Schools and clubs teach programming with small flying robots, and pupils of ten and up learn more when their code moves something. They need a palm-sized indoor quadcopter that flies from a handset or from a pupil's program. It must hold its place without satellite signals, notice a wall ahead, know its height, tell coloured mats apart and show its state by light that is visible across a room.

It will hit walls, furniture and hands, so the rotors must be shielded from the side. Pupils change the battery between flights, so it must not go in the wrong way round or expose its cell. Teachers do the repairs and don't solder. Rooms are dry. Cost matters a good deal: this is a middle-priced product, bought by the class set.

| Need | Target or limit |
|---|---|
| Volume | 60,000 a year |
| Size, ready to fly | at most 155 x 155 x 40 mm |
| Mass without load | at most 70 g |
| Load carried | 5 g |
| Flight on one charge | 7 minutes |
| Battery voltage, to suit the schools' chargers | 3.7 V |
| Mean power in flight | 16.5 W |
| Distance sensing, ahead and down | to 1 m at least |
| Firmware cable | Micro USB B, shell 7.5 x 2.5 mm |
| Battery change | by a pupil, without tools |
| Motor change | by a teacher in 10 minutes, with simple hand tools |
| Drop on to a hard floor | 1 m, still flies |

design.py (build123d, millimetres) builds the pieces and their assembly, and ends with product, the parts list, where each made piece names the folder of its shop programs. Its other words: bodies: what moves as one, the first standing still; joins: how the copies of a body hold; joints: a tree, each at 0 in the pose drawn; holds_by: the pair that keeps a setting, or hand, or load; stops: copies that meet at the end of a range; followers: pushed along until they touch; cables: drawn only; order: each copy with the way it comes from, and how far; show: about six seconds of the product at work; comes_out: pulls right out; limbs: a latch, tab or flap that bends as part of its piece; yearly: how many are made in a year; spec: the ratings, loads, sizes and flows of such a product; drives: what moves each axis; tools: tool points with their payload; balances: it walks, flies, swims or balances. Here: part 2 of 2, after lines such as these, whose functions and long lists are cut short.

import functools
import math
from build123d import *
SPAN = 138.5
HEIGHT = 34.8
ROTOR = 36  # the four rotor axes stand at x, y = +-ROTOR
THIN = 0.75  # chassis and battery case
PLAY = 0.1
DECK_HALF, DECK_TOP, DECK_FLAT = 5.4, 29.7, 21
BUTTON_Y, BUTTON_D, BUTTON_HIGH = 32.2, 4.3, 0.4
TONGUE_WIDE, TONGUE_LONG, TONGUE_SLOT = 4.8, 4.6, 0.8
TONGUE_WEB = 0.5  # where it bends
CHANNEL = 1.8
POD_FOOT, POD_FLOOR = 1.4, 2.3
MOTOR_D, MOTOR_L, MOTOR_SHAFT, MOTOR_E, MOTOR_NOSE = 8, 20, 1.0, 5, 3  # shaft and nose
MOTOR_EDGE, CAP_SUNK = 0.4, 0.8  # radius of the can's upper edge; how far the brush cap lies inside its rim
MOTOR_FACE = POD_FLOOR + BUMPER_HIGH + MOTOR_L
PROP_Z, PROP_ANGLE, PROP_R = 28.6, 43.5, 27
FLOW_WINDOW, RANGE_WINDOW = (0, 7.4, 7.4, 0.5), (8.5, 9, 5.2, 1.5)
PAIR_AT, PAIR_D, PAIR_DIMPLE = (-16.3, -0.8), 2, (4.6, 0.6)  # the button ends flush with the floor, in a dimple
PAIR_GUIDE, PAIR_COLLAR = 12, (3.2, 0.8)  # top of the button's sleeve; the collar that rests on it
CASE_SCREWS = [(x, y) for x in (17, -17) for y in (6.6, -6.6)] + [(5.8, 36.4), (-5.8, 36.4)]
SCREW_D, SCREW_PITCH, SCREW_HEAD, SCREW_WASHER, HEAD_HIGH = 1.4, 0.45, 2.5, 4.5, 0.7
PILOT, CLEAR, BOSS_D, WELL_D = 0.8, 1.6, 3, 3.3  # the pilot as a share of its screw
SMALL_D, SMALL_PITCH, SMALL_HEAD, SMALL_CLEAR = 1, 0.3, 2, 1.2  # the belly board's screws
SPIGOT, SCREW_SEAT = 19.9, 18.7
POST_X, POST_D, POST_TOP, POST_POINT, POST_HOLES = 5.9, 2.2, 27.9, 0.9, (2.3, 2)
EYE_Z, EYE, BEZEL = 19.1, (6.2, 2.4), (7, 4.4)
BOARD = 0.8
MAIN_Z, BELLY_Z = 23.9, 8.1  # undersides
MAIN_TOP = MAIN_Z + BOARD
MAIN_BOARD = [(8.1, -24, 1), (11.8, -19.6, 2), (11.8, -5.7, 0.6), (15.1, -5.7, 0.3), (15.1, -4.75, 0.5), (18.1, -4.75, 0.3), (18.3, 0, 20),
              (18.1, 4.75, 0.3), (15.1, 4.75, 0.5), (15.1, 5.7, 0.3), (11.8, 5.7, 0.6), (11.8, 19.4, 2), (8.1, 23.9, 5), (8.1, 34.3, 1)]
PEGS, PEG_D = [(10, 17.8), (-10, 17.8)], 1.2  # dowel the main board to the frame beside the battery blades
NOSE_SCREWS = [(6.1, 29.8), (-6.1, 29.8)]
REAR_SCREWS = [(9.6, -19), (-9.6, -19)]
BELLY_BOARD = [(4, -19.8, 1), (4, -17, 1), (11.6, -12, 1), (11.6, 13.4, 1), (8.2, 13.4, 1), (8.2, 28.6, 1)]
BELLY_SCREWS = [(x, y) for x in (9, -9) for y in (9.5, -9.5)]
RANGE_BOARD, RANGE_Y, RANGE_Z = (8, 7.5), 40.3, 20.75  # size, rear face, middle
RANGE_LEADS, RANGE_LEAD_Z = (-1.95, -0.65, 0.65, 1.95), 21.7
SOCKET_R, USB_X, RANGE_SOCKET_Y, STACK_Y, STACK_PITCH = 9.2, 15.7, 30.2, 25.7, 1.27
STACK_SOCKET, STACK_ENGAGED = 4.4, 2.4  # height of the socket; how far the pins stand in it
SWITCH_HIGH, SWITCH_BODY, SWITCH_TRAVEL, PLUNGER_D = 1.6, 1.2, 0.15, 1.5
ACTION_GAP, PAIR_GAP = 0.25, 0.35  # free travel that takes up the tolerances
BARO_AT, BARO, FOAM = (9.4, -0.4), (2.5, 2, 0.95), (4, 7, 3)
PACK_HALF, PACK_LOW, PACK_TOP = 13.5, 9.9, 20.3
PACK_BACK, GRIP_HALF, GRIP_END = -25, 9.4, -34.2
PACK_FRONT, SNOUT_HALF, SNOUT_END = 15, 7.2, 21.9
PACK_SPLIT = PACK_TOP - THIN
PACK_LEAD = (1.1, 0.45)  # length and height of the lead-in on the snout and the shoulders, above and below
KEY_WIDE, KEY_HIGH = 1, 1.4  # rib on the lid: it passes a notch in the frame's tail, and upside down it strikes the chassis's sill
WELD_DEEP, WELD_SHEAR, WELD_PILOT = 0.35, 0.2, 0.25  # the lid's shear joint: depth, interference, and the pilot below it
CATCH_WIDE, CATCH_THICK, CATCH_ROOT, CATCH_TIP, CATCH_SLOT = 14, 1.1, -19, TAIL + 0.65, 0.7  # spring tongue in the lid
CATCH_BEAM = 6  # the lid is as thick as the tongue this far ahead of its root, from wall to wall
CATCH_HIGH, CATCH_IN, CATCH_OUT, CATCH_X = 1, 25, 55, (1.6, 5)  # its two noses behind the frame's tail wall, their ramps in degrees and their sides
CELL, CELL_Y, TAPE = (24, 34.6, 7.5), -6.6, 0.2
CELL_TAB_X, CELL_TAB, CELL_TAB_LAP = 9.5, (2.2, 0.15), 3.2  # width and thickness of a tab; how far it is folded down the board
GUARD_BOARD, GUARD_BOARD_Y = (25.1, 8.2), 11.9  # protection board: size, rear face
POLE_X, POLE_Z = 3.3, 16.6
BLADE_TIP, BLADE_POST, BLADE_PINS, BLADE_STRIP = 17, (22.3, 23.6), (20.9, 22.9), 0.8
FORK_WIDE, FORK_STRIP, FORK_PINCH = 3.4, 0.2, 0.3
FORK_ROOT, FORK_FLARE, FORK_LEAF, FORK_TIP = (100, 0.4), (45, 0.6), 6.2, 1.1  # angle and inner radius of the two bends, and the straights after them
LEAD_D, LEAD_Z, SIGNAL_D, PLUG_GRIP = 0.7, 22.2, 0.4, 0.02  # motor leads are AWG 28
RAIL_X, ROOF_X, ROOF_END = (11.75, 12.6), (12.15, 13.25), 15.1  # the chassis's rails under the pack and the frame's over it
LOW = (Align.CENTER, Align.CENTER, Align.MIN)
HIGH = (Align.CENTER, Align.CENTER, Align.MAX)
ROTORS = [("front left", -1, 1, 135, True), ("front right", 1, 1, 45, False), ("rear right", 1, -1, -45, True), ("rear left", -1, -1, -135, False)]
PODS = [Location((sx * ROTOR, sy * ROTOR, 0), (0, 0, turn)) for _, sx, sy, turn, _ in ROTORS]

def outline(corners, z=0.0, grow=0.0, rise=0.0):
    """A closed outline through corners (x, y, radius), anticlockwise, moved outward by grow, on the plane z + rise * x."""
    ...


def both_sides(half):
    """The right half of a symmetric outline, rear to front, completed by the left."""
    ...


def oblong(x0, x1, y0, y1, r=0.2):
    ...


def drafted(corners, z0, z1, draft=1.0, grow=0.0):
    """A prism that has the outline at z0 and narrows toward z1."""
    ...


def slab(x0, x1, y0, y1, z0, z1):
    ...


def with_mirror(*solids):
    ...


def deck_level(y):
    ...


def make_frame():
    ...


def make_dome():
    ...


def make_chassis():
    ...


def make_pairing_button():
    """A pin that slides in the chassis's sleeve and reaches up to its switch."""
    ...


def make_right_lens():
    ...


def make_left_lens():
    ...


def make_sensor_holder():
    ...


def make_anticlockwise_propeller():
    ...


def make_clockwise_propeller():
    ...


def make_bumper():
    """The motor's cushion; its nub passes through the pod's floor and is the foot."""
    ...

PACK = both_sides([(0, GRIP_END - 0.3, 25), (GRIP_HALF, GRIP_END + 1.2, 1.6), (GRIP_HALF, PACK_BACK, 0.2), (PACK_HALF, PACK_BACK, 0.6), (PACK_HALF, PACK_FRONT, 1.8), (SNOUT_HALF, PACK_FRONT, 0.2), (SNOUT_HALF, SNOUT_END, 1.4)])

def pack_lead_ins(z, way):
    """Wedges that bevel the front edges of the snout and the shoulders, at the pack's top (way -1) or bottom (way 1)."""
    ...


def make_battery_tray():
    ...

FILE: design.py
def make_battery_lid():
    """As moulded: the step of its shear joint is drawn into the tray's wall, with which it melts. The same step keeps the protection board down."""
    run = lambda ramp: CATCH_HIGH / math.tan(math.radians(ramp))
    half, foot, step = CATCH_WIDE / 2, CATCH_TIP + 0.05, PACK_SPLIT - WELD_DEEP
    crest = foot + run(CATCH_OUT)
    nose = Solid.make_loft([outline(oblong(*CATCH_X, foot, crest + 0.3 + run(CATCH_IN), 0.1), PACK_TOP), outline(oblong(CATCH_X[0] + 0.2, CATCH_X[1] - 0.2, crest, crest + 0.3, 0.1), PACK_TOP + CATCH_HIGH)], ruled=True)
    with BuildPart() as lid:
        add(drafted(PACK, PACK_SPLIT, PACK_TOP, 5))
        add(pack_lead_ins(PACK_TOP, -1), mode=Mode.SUBTRACT)
        add(drafted(PACK, PACK_SPLIT, step, 1, WELD_SHEAR - THIN))
        add(drafted(PACK, step, step - WELD_PILOT, 15, -THIN - 0.03))
        add(drafted(PACK, step - WELD_PILOT, PACK_SPLIT, 5, -2 * THIN + PLAY), mode=Mode.SUBTRACT)
        add(drafted(oblong(-half - 0.3, half + 0.3, CATCH_TIP - 0.3, CATCH_ROOT), PACK_SPLIT, PACK_TOP - CATCH_THICK, 5))
        add(drafted(oblong(THIN + 0.3 - PACK_HALF, PACK_HALF - THIN - 0.3, PACK_BACK + THIN + 0.3, CATCH_ROOT + CATCH_BEAM), PACK_SPLIT, PACK_TOP - CATCH_THICK, 5))
        with BuildSketch(Plane.XY.offset(PACK_TOP - CATCH_THICK)):
            add(Face(outline(oblong(-half - CATCH_SLOT, half + CATCH_SLOT, CATCH_TIP - CATCH_SLOT, CATCH_ROOT, 0.3))))
            add(Face(outline(oblong(-half, half, CATCH_TIP, CATCH_ROOT + 2, 1))), mode=Mode.SUBTRACT)
        extrude(amount=CATCH_THICK, mode=Mode.SUBTRACT)
        add(with_mirror(nose))
        add(drafted(oblong(-KEY_WIDE / 2, KEY_WIDE / 2, CATCH_ROOT + 0.4, SNOUT_END - PACK_LEAD[0] - 0.2, 0.3), PACK_TOP, PACK_TOP + KEY_HIGH, 3))
    return lid.part


def blade_outline():
    """The flat of a battery blade, in the aircraft's y and z: two solder pins, a post cranked round the pack's snout, and the tongue that the fork grips."""
    (y0, y1), low, high, crank, top = BLADE_POST, POLE_Z - 1.4, POLE_Z + 1.4, PACK_TOP + 0.6, MAIN_TOP + 0.7
    (a, b), w = BLADE_PINS, BLADE_STRIP / 2
    return [(BLADE_TIP, low, 0.8), (y1, low, 0.8), (y1, MAIN_Z - 1.2, 1), (b + w, MAIN_Z - 0.3, 1), (b + w, top, 0.3), (b - w, top, 0.3), (b - w, MAIN_Z, 0.2), (a + w, MAIN_Z, 0.2),
            (a + w, top, 0.3), (a - w, top, 0.3), (a - w, crank, 0.6), (y0, crank, 0.4), (y0, high, 0.4), (BLADE_TIP, high, 0.8)]


def fork_web():
    """Half the flat between a fork's two leaves, such that they stand closer than the blade by the pinch on each side."""
    (angle, root), (_, flare) = FORK_ROOT, FORK_FLARE
    lean = math.radians(angle)
    return BLADE_STRIP / 2 - FORK_PINCH + flare + FORK_STRIP - (root + FORK_STRIP + flare) * math.sin(lean) - FORK_LEAF * math.cos(lean)


def make_battery_blade():
    with BuildPart() as blade:
        with BuildSketch():
            add(Face(outline(blade_outline())))
        extrude(amount=BLADE_STRIP)
    return blade.part


def make_fork_contact():
    """A U of spring strip, soldered by its web. Each leaf presses with 0.8 N at 210 MPa, and reaches 480 MPa when the blade lies against the side of its slot."""
    (lean, root), (out, flare), middle = FORK_ROOT, FORK_FLARE, FORK_STRIP / 2
    with BuildPart() as fork:
        with BuildSketch(Plane.XZ):
            with BuildLine():
                web = Line((0, middle), (fork_web(), middle))
                heel = JernArc(web @ 1, web % 1, root + middle, lean)
                leaf = PolarLine(heel @ 1, FORK_LEAF, lean)
                crown = JernArc(leaf @ 1, leaf % 1, flare + middle, -out)
                PolarLine(crown @ 1, FORK_TIP, lean - out)
            trace(line_width=FORK_STRIP)
        extrude(amount=FORK_WIDE / 2, both=True)
        mirror(about=Plane.YZ)
    return fork.part


# ---------------------------------------------------------------- boards, bare

STACK_PINS = [((k - 2.5) * STACK_PITCH, STACK_Y + side * STACK_PITCH / 2) for k in range(6) for side in (1, -1)]
POSTS = [(POST_X, STACK_Y), (-POST_X, STACK_Y)]
POLE_HOLE, STACK_HOLE, LEAD_HOLE = 1.3, 0.75, 0.5  # 0.15 or more over the diagonal of a square pin
GUARD_BOARD_Z = PACK_LOW + THIN + GUARD_BOARD[1] / 2


def bare_board(corners, holes=()):
    with BuildPart() as board:
        with BuildSketch():
            add(Face(outline(corners)))
            for d, spots in holes:
                with Locations(*spots):
                    Circle(d / 2, mode=Mode.SUBTRACT)
        extrude(amount=BOARD)
    return board.part


def centred(size, r=0.5):
    return oblong(-size[0] / 2, size[0] / 2, -size[1] / 2, size[1] / 2, r)


def make_main_board():
    return bare_board(both_sides(MAIN_BOARD), [(CLEAR, NOSE_SCREWS + REAR_SCREWS), (PEG_D + PLAY, PEGS), (POST_HOLES[1], POSTS), (STACK_HOLE, STACK_PINS),
                                               (POLE_HOLE, [(x, y) for x in (POLE_X, -POLE_X) for y in BLADE_PINS])])


def make_belly_board():
    return bare_board(both_sides(BELLY_BOARD), [(SMALL_CLEAR, BELLY_SCREWS), (POST_HOLES[0], POSTS), (STACK_HOLE, STACK_PINS)])


def make_range_board():
    return bare_board(centred(RANGE_BOARD), [(LEAD_HOLE, [(x, RANGE_LEAD_Z - RANGE_Z) for x in RANGE_LEADS])])


def make_protection_board():
    return bare_board(centred(GUARD_BOARD))


# ---------------------------------------------------------------- bought parts

def make_motor_can():
    with BuildPart() as can:
        Cylinder(MOTOR_D / 2, MOTOR_L, align=HIGH)
        fillet(can.edges().group_by(Axis.Z)[-1], MOTOR_EDGE)
        Cylinder(MOTOR_NOSE / 2, 0.5, align=LOW)
        with Locations((0, 0, -MOTOR_L)):
            Cylinder(MOTOR_D / 2 - 0.5, CAP_SUNK, align=LOW, mode=Mode.SUBTRACT)  # the brush cap lies inside the rim
        with PolarLocations(MOTOR_D * 0.3, 3, 90):
            Hole(0.35, 0.6)
        with Locations((0, 0, 0.5)):
            Hole(MOTOR_SHAFT / 2 + 0.03, MOTOR_L - 1.5)
    return can.part


def make_motor_shaft():
    with BuildPart() as shaft:
        with Locations((0, 0, MOTOR_E)):
            Cylinder(MOTOR_SHAFT / 2, MOTOR_E + MOTOR_L - 3, align=HIGH)
        chamfer(shaft.edges().group_by(Axis.Z)[-1], 0.1)
    return shaft.part


def make_screw(length, d=SCREW_D, head=SCREW_HEAD, washer=0):
    """A cross-head tapping screw for plastics, with a pan or a washer head."""
    high = HEAD_HIGH * head / SCREW_HEAD
    with BuildPart() as screw:
        Cylinder(head / 2, high, align=LOW)
        fillet(screw.edges().sort_by(Axis.Z)[-1], 0.3)
        if washer:
            Cylinder(washer / 2, 0.3, align=LOW)
        Cylinder(d / 2, length, align=HIGH)
        chamfer(screw.edges().sort_by(Axis.Z)[0], 0.15 * d)
        with BuildSketch(Plane.XY.offset(high)):
            Rectangle(0.6 * head, 0.35)
            Rectangle(0.35, 0.6 * head)
        extrude(amount=0.2 - high, mode=Mode.SUBTRACT)
    return screw.part


MOTOR_CONNECTOR = (4.2, 2, -2.5, 1.65)  # Pico-EZmate, 1.2 mm pitch, 2 poles, the leads toward -y: width, rear, front, mated height
MOTOR_PITCH = 1.2


def motor_plug_form(play):
    """The plug is pressed straight down into its open socket; a rib at its rear keys it."""
    wide, rear, front, high = MOTOR_CONNECTOR
    return slab(0.45 - wide / 2 - play, wide / 2 - 0.45 + play, front, rear - 0.9 + play, 0.3, high).fuse(slab(-0.4 - play, 0.4 + play, 0, rear - 0.45 + play, 0.3, high))


def make_motor_socket():
    wide, rear, front, high = MOTOR_CONNECTOR
    with BuildPart() as socket:
        add(slab(-wide / 2, wide / 2, front, rear, 0, high - 0.1))
        add(motor_plug_form(0), mode=Mode.SUBTRACT)
    return socket.part


def make_motor_plug():
    with BuildPart() as plug:
        add(motor_plug_form(PLUG_GRIP))
        chamfer(plug.edges().group_by(Axis.Z)[0], 0.15)
    return plug.part


# Side-entry wire connector, the mouth toward -y: width, rear, front, height, width over the solder tabs, how far the plug stands out
RANGE_CONNECTOR = (4.6, 1.4, -1.3, 1.75, 5.4, 1.2)  # 0.8 mm pitch, 4 poles


def plug_form(size, play):
    wide, rear, front, high, _, out = size
    return slab(0.4 - wide / 2 - play, wide / 2 - 0.4 + play, front - out, rear - 0.7, 0.35 - play, high - 0.4 + play).fuse(slab(-0.4 - play, 0.4 + play, front - out, rear - 0.7, high - 0.5, high - 0.2 + play))


def make_socket(size):
    wide, rear, front, high, tabs, _ = size
    with BuildPart() as socket:
        add([slab(-wide / 2, wide / 2, front, rear, 0, high), slab(-tabs / 2, tabs / 2, front + 0.3, front + 2.2, 0, high / 2)])
        add(plug_form(size, 0), mode=Mode.SUBTRACT)
    return socket.part


def make_plug(size):
    """A crimp housing with a key rib and a flange to pull it by."""
    wide, _, front, high, _, out = size
    with BuildPart() as plug:
        add([plug_form(size, PLUG_GRIP), slab(-wide / 2, wide / 2, front - out, front - out + 0.6, 0.35, high - 0.4)])
    return plug.part


def make_usb_socket():
    with BuildPart() as socket:  # Micro USB B: shell 7.5 x 2.5, mouth 6.9 x 1.85, toward -y
        with BuildSketch(Plane.XZ.offset(-1.65)):
            Polygon((-2.7, 0), (2.7, 0), (3.75, 1), (3.75, 2.5), (-3.75, 2.5), (-3.75, 1), align=None)
        extrude(amount=5)
        with BuildSketch(Plane.XZ.offset(3.35)):
            Polygon((-2.6, 0.3), (2.6, 0.3), (3.45, 1.1), (3.45, 2.15), (-3.45, 2.15), (-3.45, 1.1), align=None)
            with Locations((0, 1.55)):
                Rectangle(5, 0.6, mode=Mode.SUBTRACT)
        extrude(amount=-3.6, mode=Mode.SUBTRACT)
    return socket.part


def make_switch():
    with BuildPart() as switch:
        Box(3, 2.5, SWITCH_BODY, align=LOW)
        Box(4, 1.4, 0.15, align=LOW)
        with Locations((0, 0, SWITCH_BODY)):
            Hole(PLUNGER_D / 2 + 0.05, 0.6 + SWITCH_TRAVEL)
    return switch.part


def make_switch_plunger():
    with BuildPart() as plunger:
        with Locations((0, 0, SWITCH_HIGH)):
            Cylinder(PLUNGER_D / 2, SWITCH_HIGH - SWITCH_BODY + 0.6, align=HIGH)
    return plunger.part


def make_stacking_header():
    with BuildPart() as header:
        with Locations((0, STACK_Y, 0), (0, STACK_Y, 7.5)):
            Box(6 * STACK_PITCH, 3.4, 1.5, align=LOW)
        with Locations(*[(x, y, -BOARD - 0.4) for x, y in STACK_PINS]):
            Box(0.4, 0.4, MAIN_Z - STACK_SOCKET + STACK_ENGAGED - BELLY_Z + 0.4, align=LOW)
        chamfer(header.edges().group_by(Axis.Z)[-1], 0.1)
    return header.part


def make_stacking_socket():
    with BuildPart() as socket:
        with Locations((0, STACK_Y, 0)):
            Box(6 * STACK_PITCH + 0.4, 3, STACK_SOCKET, align=HIGH)
        with Locations(*STACK_PINS):
            Box(0.4, 0.2, BOARD + 0.6, align=LOW)
        with Locations(*[(x, y, -1) for x, y in STACK_PINS]):
            Box(0.4, 0.4, STACK_SOCKET - 1, align=HIGH, mode=Mode.SUBTRACT)
        with BuildSketch(Plane.XY.offset(-STACK_SOCKET)):  # a funnel for each pin
            with Locations(*STACK_PINS):
                Rectangle(1.1, 1.1)
        extrude(amount=0.6, taper=33, mode=Mode.SUBTRACT)
    return socket.part


def make_flow_sensor():
    with BuildPart() as sensor:
        Box(6, 6, 2.28, align=HIGH)
        with Locations((0, 0, -2.28)):
            Box(4, 4, 0.5, align=HIGH)
            Cylinder(1.4, 0.85, align=HIGH)  # lens
    return sensor.part


def make_range_sensor():
    with BuildPart() as sensor:
        Box(4.9, 2.5, 1.56, align=LOW)
        with Locations((1.3, 0, 1.56), (-1.3, 0, 1.56)):
            Hole(0.6, 0.2)  # emitter and receiver
    return sensor.part


def make_barometer():
    with BuildPart() as barometer:
        Box(*BARO, align=LOW)
        with Locations((0.7, 0.5, BARO[2])):
            Hole(0.15, 0.2)  # vent
    return barometer.part


def make_cell():
    """Its tabs are soldered while straight, 7 mm from the pouch's seal, and then folded up and over the protection board."""
    (wide, thick), end, root = CELL_TAB, CELL[1] / 2, CELL[2] / 2
    face, edge = GUARD_BOARD_Y + BOARD - CELL_Y, GUARD_BOARD[1] - TAPE + PLAY
    with BuildPart() as cell:
        Box(*CELL, align=LOW)
        fillet(cell.edges().filter_by(Axis.Y), 1.2)
        with BuildSketch(*(Plane.YZ.offset(x - wide / 2) for x in (CELL_TAB_X, -CELL_TAB_X))):
            with BuildLine():
                FilletPolyline((end - 0.1, root), (end + 0.65, root), (end + 0.65, edge + thick), (face + thick / 2, edge + thick), (face + thick / 2, edge - CELL_TAB_LAP), radius=0.3)
            trace(line_width=thick)
        extrude(amount=wide)
    return cell.part


def make_cell_tape():
    with BuildPart() as tape:
        with BuildSketch():
            RectangleRounded(18, 26, 2)
        extrude(amount=TAPE)
    return tape.part


def make_barometer_foam():
    """Drawn flat: the barometer presses into its bare middle, through which the air reaches the vent."""
    with BuildPart() as foam:
        with BuildSketch():
            add(Face(outline(centred(FOAM, 1))))
        extrude(amount=FOAM[2])
    return foam.part


# ---------------------------------------------------------------- places

def under_main(x, y, heading):
    """A part on the main board's underside whose mouth (its -y) points along heading."""
    return Location((x, y, MAIN_Z), (0, 0, heading + 90)) * Rot(0, 180, 0)


def upright(y, z):
    """A board that stands across the aircraft with its rear face at y and its part side forward."""
    return Plane((0, y, z), x_dir=(-1, 0, 0), z_dir=(0, 1, 0)).location


def from_below(x, y, z):
    return Location((x, y, z), (180, 0, 0))


MOTORS = [p * Pos(0, 0, MOTOR_FACE) for p in PODS]
PROPS = [Location((sx * ROTOR, sy * ROTOR, PROP_Z), (0, 0, -sx * sy * PROP_ANGLE)) for _, sx, sy, _, _ in ROTORS]
SOCKETS = [under_main(sx * SOCKET_R / math.sqrt(2), sy * SOCKET_R / math.sqrt(2), turn) for _, sx, sy, turn, _ in ROTORS]
RANGE_SOCKET = under_main(0, RANGE_SOCKET_Y, 90)
SWITCHES = [Location((0, BUTTON_Y, MAIN_TOP)), under_main(*PAIR_AT, 180)]

if __name__ == "__main__":
    clockwise, anticlockwise = make_clockwise_propeller(), make_anticlockwise_propeller()
    can, shaft, bumper = make_motor_can(), make_motor_shaft(), make_bumper()
    switch, plunger, ranger = make_switch(), make_switch_plunger(), make_range_sensor()
    socket, plug, blade, fork = make_motor_socket(), make_motor_plug(), make_battery_blade(), make_fork_contact()
    case_screw, sensor_screw, board_screw, belly_screw = make_screw(5), make_screw(4, washer=SCREW_WASHER), make_screw(4), make_screw(3, SMALL_D, SMALL_HEAD)
    assembly = Compound(children=[
        Location() * make_frame(),  # Frame-1
        Location() * make_dome(),  # Dome-1
        Location() * make_chassis(),  # Chassis-1
        Location((*PAIR_AT, PAIR_GUIDE)) * make_pairing_button(),  # Pairing button-1
        Location() * make_right_lens(),  # Right lens-1
        Location() * make_left_lens(),  # Left lens-1
        Location() * make_sensor_holder(),  # Sensor holder-1
        PROPS[0] * clockwise,  # Red clockwise propeller-1
        PROPS[1] * anticlockwise,  # Red anticlockwise propeller-1
        PROPS[2] * clockwise,  # Black clockwise propeller-1
        PROPS[3] * anticlockwise,  # Black anticlockwise propeller-1
        *[place * can for place in MOTORS],  # Motor can
        *[place * shaft for place in MOTORS],  # Motor shaft
        *[place * Pos(0, 0, POD_FLOOR) * bumper for place in PODS],  # Bumper
        *[place * plug for place in SOCKETS],  # Motor plug
        Location((0, 0, MAIN_Z)) * make_main_board(),  # Main board-1
        *[place * socket for place in SOCKETS],  # Motor socket
        RANGE_SOCKET * make_socket(RANGE_CONNECTOR),  # Range socket-1
        RANGE_SOCKET * make_plug(RANGE_CONNECTOR),  # Range plug-1
        under_main(USB_X, 0, 0) * make_usb_socket(),  # USB socket-1
        *[place * switch for place in SWITCHES],  # Tactile switch
        *[place * plunger for place in SWITCHES],  # Switch plunger
        Location((*BARO_AT, MAIN_TOP)) * make_barometer(),  # Barometer-1
        Location((*BARO_AT, MAIN_TOP)) * make_barometer_foam(),  # Barometer foam-1
        Location((0, 0, MAIN_Z)) * make_stacking_socket(),  # Stacking socket-1
        *[Plane.YZ.offset(x - BLADE_STRIP / 2).location * blade for x in (POLE_X, -POLE_X)],  # Battery blade
        Location((0, 0, BELLY_Z + BOARD), (0, 180, 0)) * make_belly_board(),  # Belly board-1
        Location((0, 0, BELLY_Z + BOARD)) * make_stacking_header(),  # Stacking header-1
        Location((0, FLOW_WINDOW[0], BELLY_Z)) * make_flow_sensor(),  # Flow sensor-1
        from_below(0, RANGE_WINDOW[0], BELLY_Z) * ranger,  # Range sensor-1
        upright(RANGE_Y, RANGE_Z) * make_range_board(),  # Range board-1
        upright(RANGE_Y + BOARD, EYE_Z) * ranger,  # Range sensor-2
        Location() * make_battery_tray(),  # Battery tray-1
        Location() * make_battery_lid(),  # Battery lid-1
        Location((0, CELL_Y, PACK_LOW + THIN)) * make_cell_tape(),  # Cell tape-1
        Location((0, CELL_Y, PACK_LOW + THIN + TAPE)) * make_cell(),  # Cell-1
        upright(GUARD_BOARD_Y, GUARD_BOARD_Z) * make_protection_board(),  # Protection board-1
        *[Pos(x) * upright(GUARD_BOARD_Y + BOARD, POLE_Z) * fork for x in (POLE_X, -POLE_X)],  # Fork contact
        *[from_below(x, y, SCREW_SEAT) * case_screw for x, y in CASE_SCREWS],  # Chassis screw
        *[from_below(x, y, MAIN_Z) * sensor_screw for x, y in NOSE_SCREWS],  # Sensor screw
        *[from_below(x, y, MAIN_Z) * board_screw for x, y in REAR_SCREWS],  # Board screw
        *[Location((x, y, BELLY_Z + BOARD)) * belly_screw for x, y in BELLY_SCREWS],  # Belly screw
    ])


# ---------------------------------------------------------------- product

def copies(name, count):
    return [f"{name}-{k + 1}" for k in range(count)]


def made(folder, material, finish, **more):
    return {"folder": folder, "material": material, "finish": finish, **more}


def bought(name, material, finish, grams, **more):
    return {"bought": name, "material": material, "finish": finish, "grams": grams, **more}


def tapping_screw(length, head, grams, d=SCREW_D, pitch=SCREW_PITCH):
    thread = {"male": True, "d": d, "pitch": -pitch, "from": [0, 0, 0], "to": [0, 0, -length]}
    return bought(f"tapping screw for plastics {d} x {length}, cross recess, {head}", "steel", "blackened steel", grams, threads=[thread])


def on_frame(place, point, way):
    spot = (place * Pos(*point)).position
    return ["frame", [round(v, 3) for v in spot], [round(v, 3) for v in (place * Pos(*point) * Pos(*way)).position - spot]]


def motor_lead(pod, side, colour):
    """From the brush cap through the bumper's groove, up the pod's pocket and along the arm's channel to the plug."""
    y, low, high, climb = side * 0.4, POD_FLOOR + 1, LEAD_Z, -MOTOR_D / 2 - 1.4
    plug_end, roof_end = SOCKET_R - MOTOR_CONNECTOR[2] - ROTOR * math.sqrt(2), (ROOF_X[0] - ROTOR) * math.sqrt(2) - CHANNEL / 2
    way = [((0.6, y, MOTOR_FACE - MOTOR_L + CAP_SUNK), (-1, 0, -1.2)), ((-2, y, low), (-1, 0, 0)), ((climb + 2.1, y, low), (-1, 0, 0)), ((climb, y, low + 2.1), (0, 0, 1)),
           ((climb, y, high - 2.3), (0, 0, 1)), ((climb - 2.3, y, high), (-1, 0, 0)), ((roof_end, y, high), (-1, 0, 0)), ((plug_end, side * MOTOR_PITCH / 2, MAIN_Z - 1), (-1, 0, 0))]
    return {"d": LEAD_D, "finish": f"{colour} plastic", "through": [on_frame(pod, *spot) for spot in way]}


def range_lead(k, colour):
    plug_end = RANGE_SOCKET_Y - RANGE_CONNECTOR[2] + RANGE_CONNECTOR[5]
    return {"d": SIGNAL_D, "finish": f"{colour} plastic",
            "through": [["frame", [RANGE_LEADS[k], RANGE_Y, RANGE_LEAD_Z], [0, -1, 0]], ["frame", [(k - 1.5) * 0.8, plug_end, MAIN_Z - RANGE_CONNECTOR[3] / 2], [0, -1, 0]]]}


UP, DOWN, FORWARD, BACK = [0, 0, 1], [0, 0, -1], [0, 1, 0], [0, -1, 0]
MOTOR = "coreless motor 8 x 20, shaft 1, 3.7 V, 45000 rpm"
SWITCH = "tactile switch B3U-1000P, 3 x 2.5 x 1.6, 1.5 N"
PROPELLERS = ["Red clockwise propeller-1", "Red anticlockwise propeller-1", "Black clockwise propeller-1", "Black anticlockwise propeller-1"]
BATTERY = ["Battery tray-1", "Battery lid-1", "Cell-1", "Cell tape-1", "Protection board-1", *copies("Fork contact", 2)]
UNDER_MAIN = [*copies("Motor socket", 4), "Range socket-1", "USB socket-1", "Stacking socket-1", *copies("Battery blade", 2)]
ACTION_BEND = round(math.degrees((ACTION_GAP + SWITCH_TRAVEL) / (TONGUE_LONG + PLUNGER_D / 2)), 1)
PAIR_STROKE, TONGUE_ROOT, TONGUE_REACH = PAIR_GAP + SWITCH_TRAVEL, BUTTON_Y + TONGUE_LONG, TONGUE_WIDE / 2 + 0.02
SPIN = lambda turns: {f"{name} rotor": 360 * turns for name, *_ in ROTORS}

product = {
    "name": "Programmable educational mini quadcopter",
    "yearly": 60000,
    "pieces": {
        "Frame": made("frame", "PP", "#2b2d36 plastic"),
        # Pad printed in black on the dome's crown: KEEP FINGERS AND HAIR AWAY UNTIL ROTORS STAND STILL
        "Dome": made("dome", "PC", "#f4f4ff plastic"),
        "Chassis": made("chassis", "PA6", "#2b2d36 plastic"),
        "Pairing button": made("pairing_button", "PA6", "#2b2d36 plastic"),
        "Right lens": made("right_lens", "PC", "clear"),
        "Left lens": made("left_lens", "PC", "clear"),
        "Sensor holder": made("sensor_holder", "PA6", "#34363f plastic"),
        "Red clockwise propeller": made("clockwise_propeller", "PA6", "#f5283c plastic"),
        "Red anticlockwise propeller": made("anticlockwise_propeller", "PA6", "#f5283c plastic"),
        "Black clockwise propeller": made("clockwise_propeller", "PA6", "#22232b plastic"),
        "Black anticlockwise propeller": made("anticlockwise_propeller", "PA6", "#22232b plastic"),
        "Bumper": made("bumper", "silicone", "grey rubber"),
        "Battery tray": made("battery_tray", "PA6 V0", "#1c1d22 plastic"),
        "Battery lid": made("battery_lid", "PA6 V0", "#1c1d22 plastic"),
        "Battery blade": made("battery_blade", "brass C260", "gold"),
        # A blade spreads its fork's two leaves opposite ways, each by the pinch; they are drawn unspread, into the blade
        "Fork contact": made("fork_contact", "phosphor bronze", "gold", flexible=True),
        "Barometer foam": made("barometer_foam", "foam", "black foam"),
        "Main board": made("main_board", "FR4", "green"),
        "Belly board": made("belly_board", "FR4", "green"),
        "Range board": made("range_board", "FR4", "green"),
        "Protection board": made("protection_board", "FR4", "green"),
        "Motor can": bought(MOTOR, "steel, nickel plated", "nickel", 4.66),
        "Motor shaft": bought(MOTOR, "stainless steel", "steel", 0.18),
        "Motor plug": bought("crimp housing Pico-EZmate 78172-0002, 2 poles, 1.2 mm pitch, 3 A, keyed", "PA66", "black plastic", 0.03),
        "Motor socket": bought("board socket Pico-EZmate 78171-0002, 2 poles, 1.2 mm pitch, 3 A, top entry", "LCP", "ivory plastic", 0.03),
        "Range plug": bought("wire plug 04SUR-32S, 4 poles, 0.8 mm pitch, keyed", "PA66", "white plastic", 0.02),
        "Range socket": bought("board socket SM04B-SURS-TF, 4 poles, 0.8 mm pitch, side entry", "PA46", "ivory plastic", 0.03),
        "USB socket": bought("Micro USB B receptacle 47346-0001", "stainless steel", "steel", 0.2),
        "Tactile switch": bought(SWITCH, "LCP", "black plastic", 0.02),
        "Switch plunger": bought(SWITCH, "LCP", "black plastic", 0.002),
        "Stacking header": bought("stacking pin header 2 x 6, 1.27 mm pitch", "PA6T, brass", "black plastic", 0.35),
        "Stacking socket": bought("pin socket 2 x 6, 1.27 mm pitch", "PA6T, phosphor bronze", "black plastic", 0.18),
        "Flow sensor": bought("optical flow sensor PMW3901MB with lens, 1.8 V", "epoxy", "black plastic", 0.15),
        "Range sensor": bought("time-of-flight range sensor VL53L1X, 2.8 V", "LCP", "black plastic", 0.03),
        "Barometer": bought("pressure sensor BMP280, 2.8 V", "steel lid on laminate", "steel", 0.01),
        "Cell": bought("lithium polymer pouch cell 752435, 3.7 V, 530 mAh, 20 C, with tabs", "foil pouch, lithium polymer", "silver foil", 11.5),
        "Cell tape": bought("double-sided foam tape 18 x 26 x 0.2", "foam", "white plastic", 0.03),
        "Chassis screw": tapping_screw(5, "pan head 2.5", 0.08),
        "Sensor screw": tapping_screw(4, "washer head 4.5", 0.09),
        "Board screw": tapping_screw(4, "pan head 2.5", 0.07),
        "Belly screw": tapping_screw(3, "pan head 2", 0.03, SMALL_D, SMALL_PITCH),
    },
    "bodies": {"frame": ["Frame-1"], **{f"{name} rotor": [f"Motor shaft-{k + 1}", PROPELLERS[k]] for k, (name, *_) in enumerate(ROTORS)}, "battery": BATTERY,
               "pairing button": ["Pairing button-1"], "action plunger": ["Switch plunger-1"], "pairing plunger": ["Switch plunger-2"]},
    "joins": [
        ["Dome-1", "Frame-1", "snap"],
        ["Range board-1", "Sensor holder-1", "snap"],
        *[[lens, "Chassis-1", "glue"] for lens in ("Right lens-1", "Left lens-1")],
        *[[can, "Frame-1", join] for can in copies("Motor can", 4) for join in ("press", "snap")],
        *[[bumper, "Frame-1", "press"] for bumper in copies("Bumper", 4)],
        *[[propeller, shaft, "press"] for propeller, shaft in zip(PROPELLERS, copies("Motor shaft", 4))],
        *[[plug, socket, "press"] for plug, socket in zip(copies("Motor plug", 4), copies("Motor socket", 4))],
        ["Range plug-1", "Range socket-1", "press"],
        *[[part, "Main board-1", "solder"] for part in (*UNDER_MAIN, *copies("Tactile switch", 2), "Barometer-1")],
        ["Barometer foam-1", "Main board-1", "glue"],  # by the two stripes of adhesive at its ends
        *[[part, "Belly board-1", "solder"] for part in ("Stacking header-1", "Flow sensor-1", "Range sensor-1")],
        ["Range sensor-2", "Range board-1", "solder"],
        *[[part, "Protection board-1", "solder"] for part in ("Cell-1", *copies("Fork contact", 2))],
        ["Cell tape-1", "Battery tray-1", "glue"],
        ["Cell-1", "Cell tape-1", "glue"],
        ["Battery lid-1", "Battery tray-1", "weld"],  # ultrasonic
    ],
    "joints": [
        *[{"name": f"{name} rotor", "type": "hinge", "on": "frame", "moves": f"{name} rotor", "at": [sx * ROTOR, sy * ROTOR, MOTOR_FACE], "axis": DOWN if clockwise else UP} for name, sx, sy, _, clockwise in ROTORS],
        # The catch's 55 degree ramp and the forks let go at about 8 N; a 3 g flip asks 0.45 N of them
        {"name": "battery", "type": "slide", "on": "frame", "moves": "battery", "at": [0, 0, POLE_Z], "axis": BACK, "range": [0, 54], "comes_out": True, "holds_by": ["battery catch", "Frame-1"]},
        # The switch's own spring returns the pairing button, which then drops on to its sleeve
        {"name": "pairing button", "type": "slide", "on": "frame", "moves": "pairing button", "at": [*PAIR_AT, PAIR_GUIDE], "axis": UP, "range": [0, PAIR_STROKE]},
        {"name": "action switch", "type": "slide", "on": "frame", "moves": "action plunger", "at": [0, BUTTON_Y, MAIN_TOP], "axis": DOWN, "range": [0, SWITCH_TRAVEL]},
        {"name": "pairing switch", "type": "slide", "on": "frame", "moves": "pairing plunger", "at": [*PAIR_AT, MAIN_Z], "axis": UP, "range": [0, SWITCH_TRAVEL]},
    ],

    "limbs": [
        {"name": "action button", "of": "Frame-1", "box": [[-TONGUE_REACH, BUTTON_Y - TONGUE_REACH, MAIN_TOP + SWITCH_HIGH], [TONGUE_REACH, TONGUE_ROOT, DECK_TOP]],
         "at": [0, TONGUE_ROOT, round(deck_level(TONGUE_ROOT) - TONGUE_WEB / 2, 2)], "axis": [1, 0, 0], "range": [0, ACTION_BEND]},
        {"name": "battery catch", "of": "Battery lid-1", "box": [[-CATCH_WIDE / 2 - 0.2, CATCH_TIP - 0.2, PACK_TOP - CATCH_THICK - 0.2], [CATCH_WIDE / 2 + 0.2, CATCH_ROOT, PACK_TOP + CATCH_HIGH + 0.2]],
         "at": [0, CATCH_ROOT, PACK_TOP - CATCH_THICK / 2], "axis": [1, 0, 0], "range": [0, 4.5]},
    ],
    "followers": [
        {"joint": "battery catch", "between": ["Battery lid-1", "Frame-1"], "toward": -1},
        {"joint": "action switch", "between": ["Switch plunger-1", "Frame-1"], "toward": -1},
        {"joint": "pairing switch", "between": ["Switch plunger-2", "Pairing button-1"], "toward": -1},
    ],
    "stops": [{"joint": "battery", "at": 0, "between": ["Battery tray-1", "Chassis-1"]}, {"joint": "pairing button", "at": 0, "between": ["Pairing button-1", "Chassis-1"]},
              {"joint": "pairing button", "at": PAIR_STROKE, "between": ["Pairing button-1", "Switch plunger-2"]}],
    # Direct drive. Hover with payload takes 16 g a rotor: 20,000 rpm, 0.85 mN m, 1.2 A. Full power gives 26 g: 26,000 rpm, 1.4 mN m, 1.9 A.
    # The winding has 0.82 ohm and would draw 4.5 A at rest. The controller reads a shunt in each stage, ramps the duty so that a start or a step
    # stays at 2.5 A, and stops all four motors when one stays at that limit for 0.3 s (a blocked propeller: 1.5 J, under 1 K).
    "drives": [{"joint": f"{name} rotor", "by": [f"Motor can-{k + 1}", f"Motor shaft-{k + 1}"], "rated": 0.001, "peak": 0.0014, "speed": 156000, "brake": False} for k, (name, *_) in enumerate(ROTORS)],
    "tools": [{"on": "Dome-1", "at": [0, 0, HEIGHT], "payload_kg": 0.005}],  # there is no mount: a load is taped on, clear of the belly's sensors and of the dome's warning, so this point is only nominal
    "balances": True,
    # VBAT: the cell, 3.0 to 4.2 V, 3.9 A in hover with payload, 8 A at full power and 10.4 A with all four motors at their limit (the cell gives 10.6, its protection
    #   trips at about 18 and not under 11), through the protection board, the forks and the blades to the main board's planes.
    #   Pushing the pack in switches on; pulling it out cuts everything. The handset's stop drops all four gate signals.
    #   The pack is charged outside the aircraft; the USB socket only takes firmware, and the TVS array U7 guards its data lines.
    # 2V8: a low-dropout regulator on the main board (0.07 A: controller, radio, sensors) and one on the belly board (0.05 A). They hold from 2.86 V up;
    #   the controller reads the cell and takes power off the motors before it sags under 3 V. 1V8: regulator on the belly board, for the flow sensor.
    # Dome lamps: three red, green and blue clusters on VBAT, through the constant-current driver U5.
    # Motors 1 to 4: low-side MOSFETs Q1 to Q4 (20 A), chopped at 100 kHz, with flyback diodes and 10 milliohm shunts, which U6 reads through the amplifiers U8 to U11;
    #   sockets J1 to J4 (3 A), two leads of AWG 28 each along the arms. No brakes, no encoders.
    # Inertial sensor, barometer, beeper, action and pairing switches: on the main board.
    # Flow, height and colour sensors and the navigation lamps: on the belly board, through the 12-pole stacking header.
    #   The navigation lamps shine sideways into their lenses.
    # Front range sensor: on the range board, through four leads to socket J6.
    "cables": [
        *[motor_lead(pod, side, colour) for pod, (*_, clockwise) in zip(PODS, ROTORS) for side, colour in zip((1, -1), ("red", "blue") if clockwise else ("white", "black"))],
        *[range_lead(k, colour) for k, colour in enumerate(("red", "yellow", "green", "black"))],
    ],
    "order": [
        {"put": ["Frame-1"]},
        {"put": ["Dome-1"], "from": UP, "travel": 12},
        {"group": "range board", "steps": [{"put": ["Range board-1"]}, {"put": ["Range sensor-2"], "from": FORWARD, "travel": 5}]},
        {"group": "nose sensor", "steps": [{"put": ["Sensor holder-1"]}, {"put": ["@range board"], "from": BACK, "travel": 20}]},
        {"put": ["@nose sensor"], "from": DOWN, "travel": 30},
        {"group": "main board", "steps": [{"put": ["Main board-1"]}, {"put": ["Tactile switch-1", "Switch plunger-1"], "from": UP, "travel": 5}, {"put": ["Tactile switch-2", "Switch plunger-2"], "from": DOWN, "travel": 5},
                                          {"put": ["Barometer-1"], "from": UP, "travel": 5},
                                          {"put": UNDER_MAIN, "from": DOWN, "travel": 12}, {"put": ["Barometer foam-1"], "from": UP, "travel": 5}]},
        {"put": ["@main board"], "from": DOWN, "travel": 30},
        {"put": [*copies("Sensor screw", 2), *copies("Board screw", 2)], "from": DOWN, "travel": 30},
        {"put": ["Range plug-1"], "path": [[0, 2.3, 0], [0, 0, -25]]},
        {"put": copies("Bumper", 4), "from": UP, "travel": 36},
        *[{"put": [f"Motor can-{k}", f"Motor shaft-{k}"], "from": UP, "travel": 32} for k in range(1, 5)],
        {"put": copies("Motor plug", 4), "from": DOWN, "travel": 25},
        {"group": "belly board", "steps": [{"put": ["Belly board-1"]}, {"put": ["Flow sensor-1", "Range sensor-1"], "from": DOWN, "travel": 5}, {"put": ["Stacking header-1"], "from": UP, "travel": 5}]},
        {"group": "chassis", "steps": [{"put": ["Chassis-1"]}, {"put": ["Right lens-1", "Left lens-1"], "from": DOWN, "travel": 8}, {"put": ["Pairing button-1"], "from": UP, "travel": 18},
                                       {"put": ["@belly board"], "from": UP, "travel": 20}, {"put": copies("Belly screw", 4), "from": UP, "travel": 20}]},
        {"put": ["@chassis"], "from": DOWN, "travel": 25},
        {"put": copies("Chassis screw", 6), "from": DOWN, "travel": 25},
        {"put": PROPELLERS, "from": UP, "travel": 12},
        {"group": "cell", "steps": [{"put": ["Protection board-1"]}, {"put": copies("Fork contact", 2), "from": FORWARD, "travel": 5}, {"put": ["Cell-1"], "from": UP, "travel": 10}]},
        {"group": "battery", "steps": [{"put": ["Battery tray-1"]}, {"put": ["Cell tape-1"], "from": UP, "travel": 12}, {"put": ["@cell"], "from": UP, "travel": 12}, {"put": ["Battery lid-1"], "from": UP, "travel": 5}]},
        {"put": ["@battery"], "from": BACK, "travel": 90},
    ],
    "show": [
        {"move": {"battery": 30}, "seconds": 0.8},
        {"move": {"battery": 0}, "seconds": 0.8},
        {"light": True, "seconds": 0.5},
        {"move": {"action button": ACTION_BEND - 0.3}, "seconds": 0.2},
        {"move": {"action button": 0}, "seconds": 0.2},
        {"move": SPIN(2), "seconds": 1.4},
        {"move": SPIN(12), "seconds": 2.6, "steady": True},
    ],
    "spec": {"size": [SPAN, SPAN, HEIGHT], "grams": 60, "volts": 3.7, "watts": 16.5, "run_hours": 0.117},
}
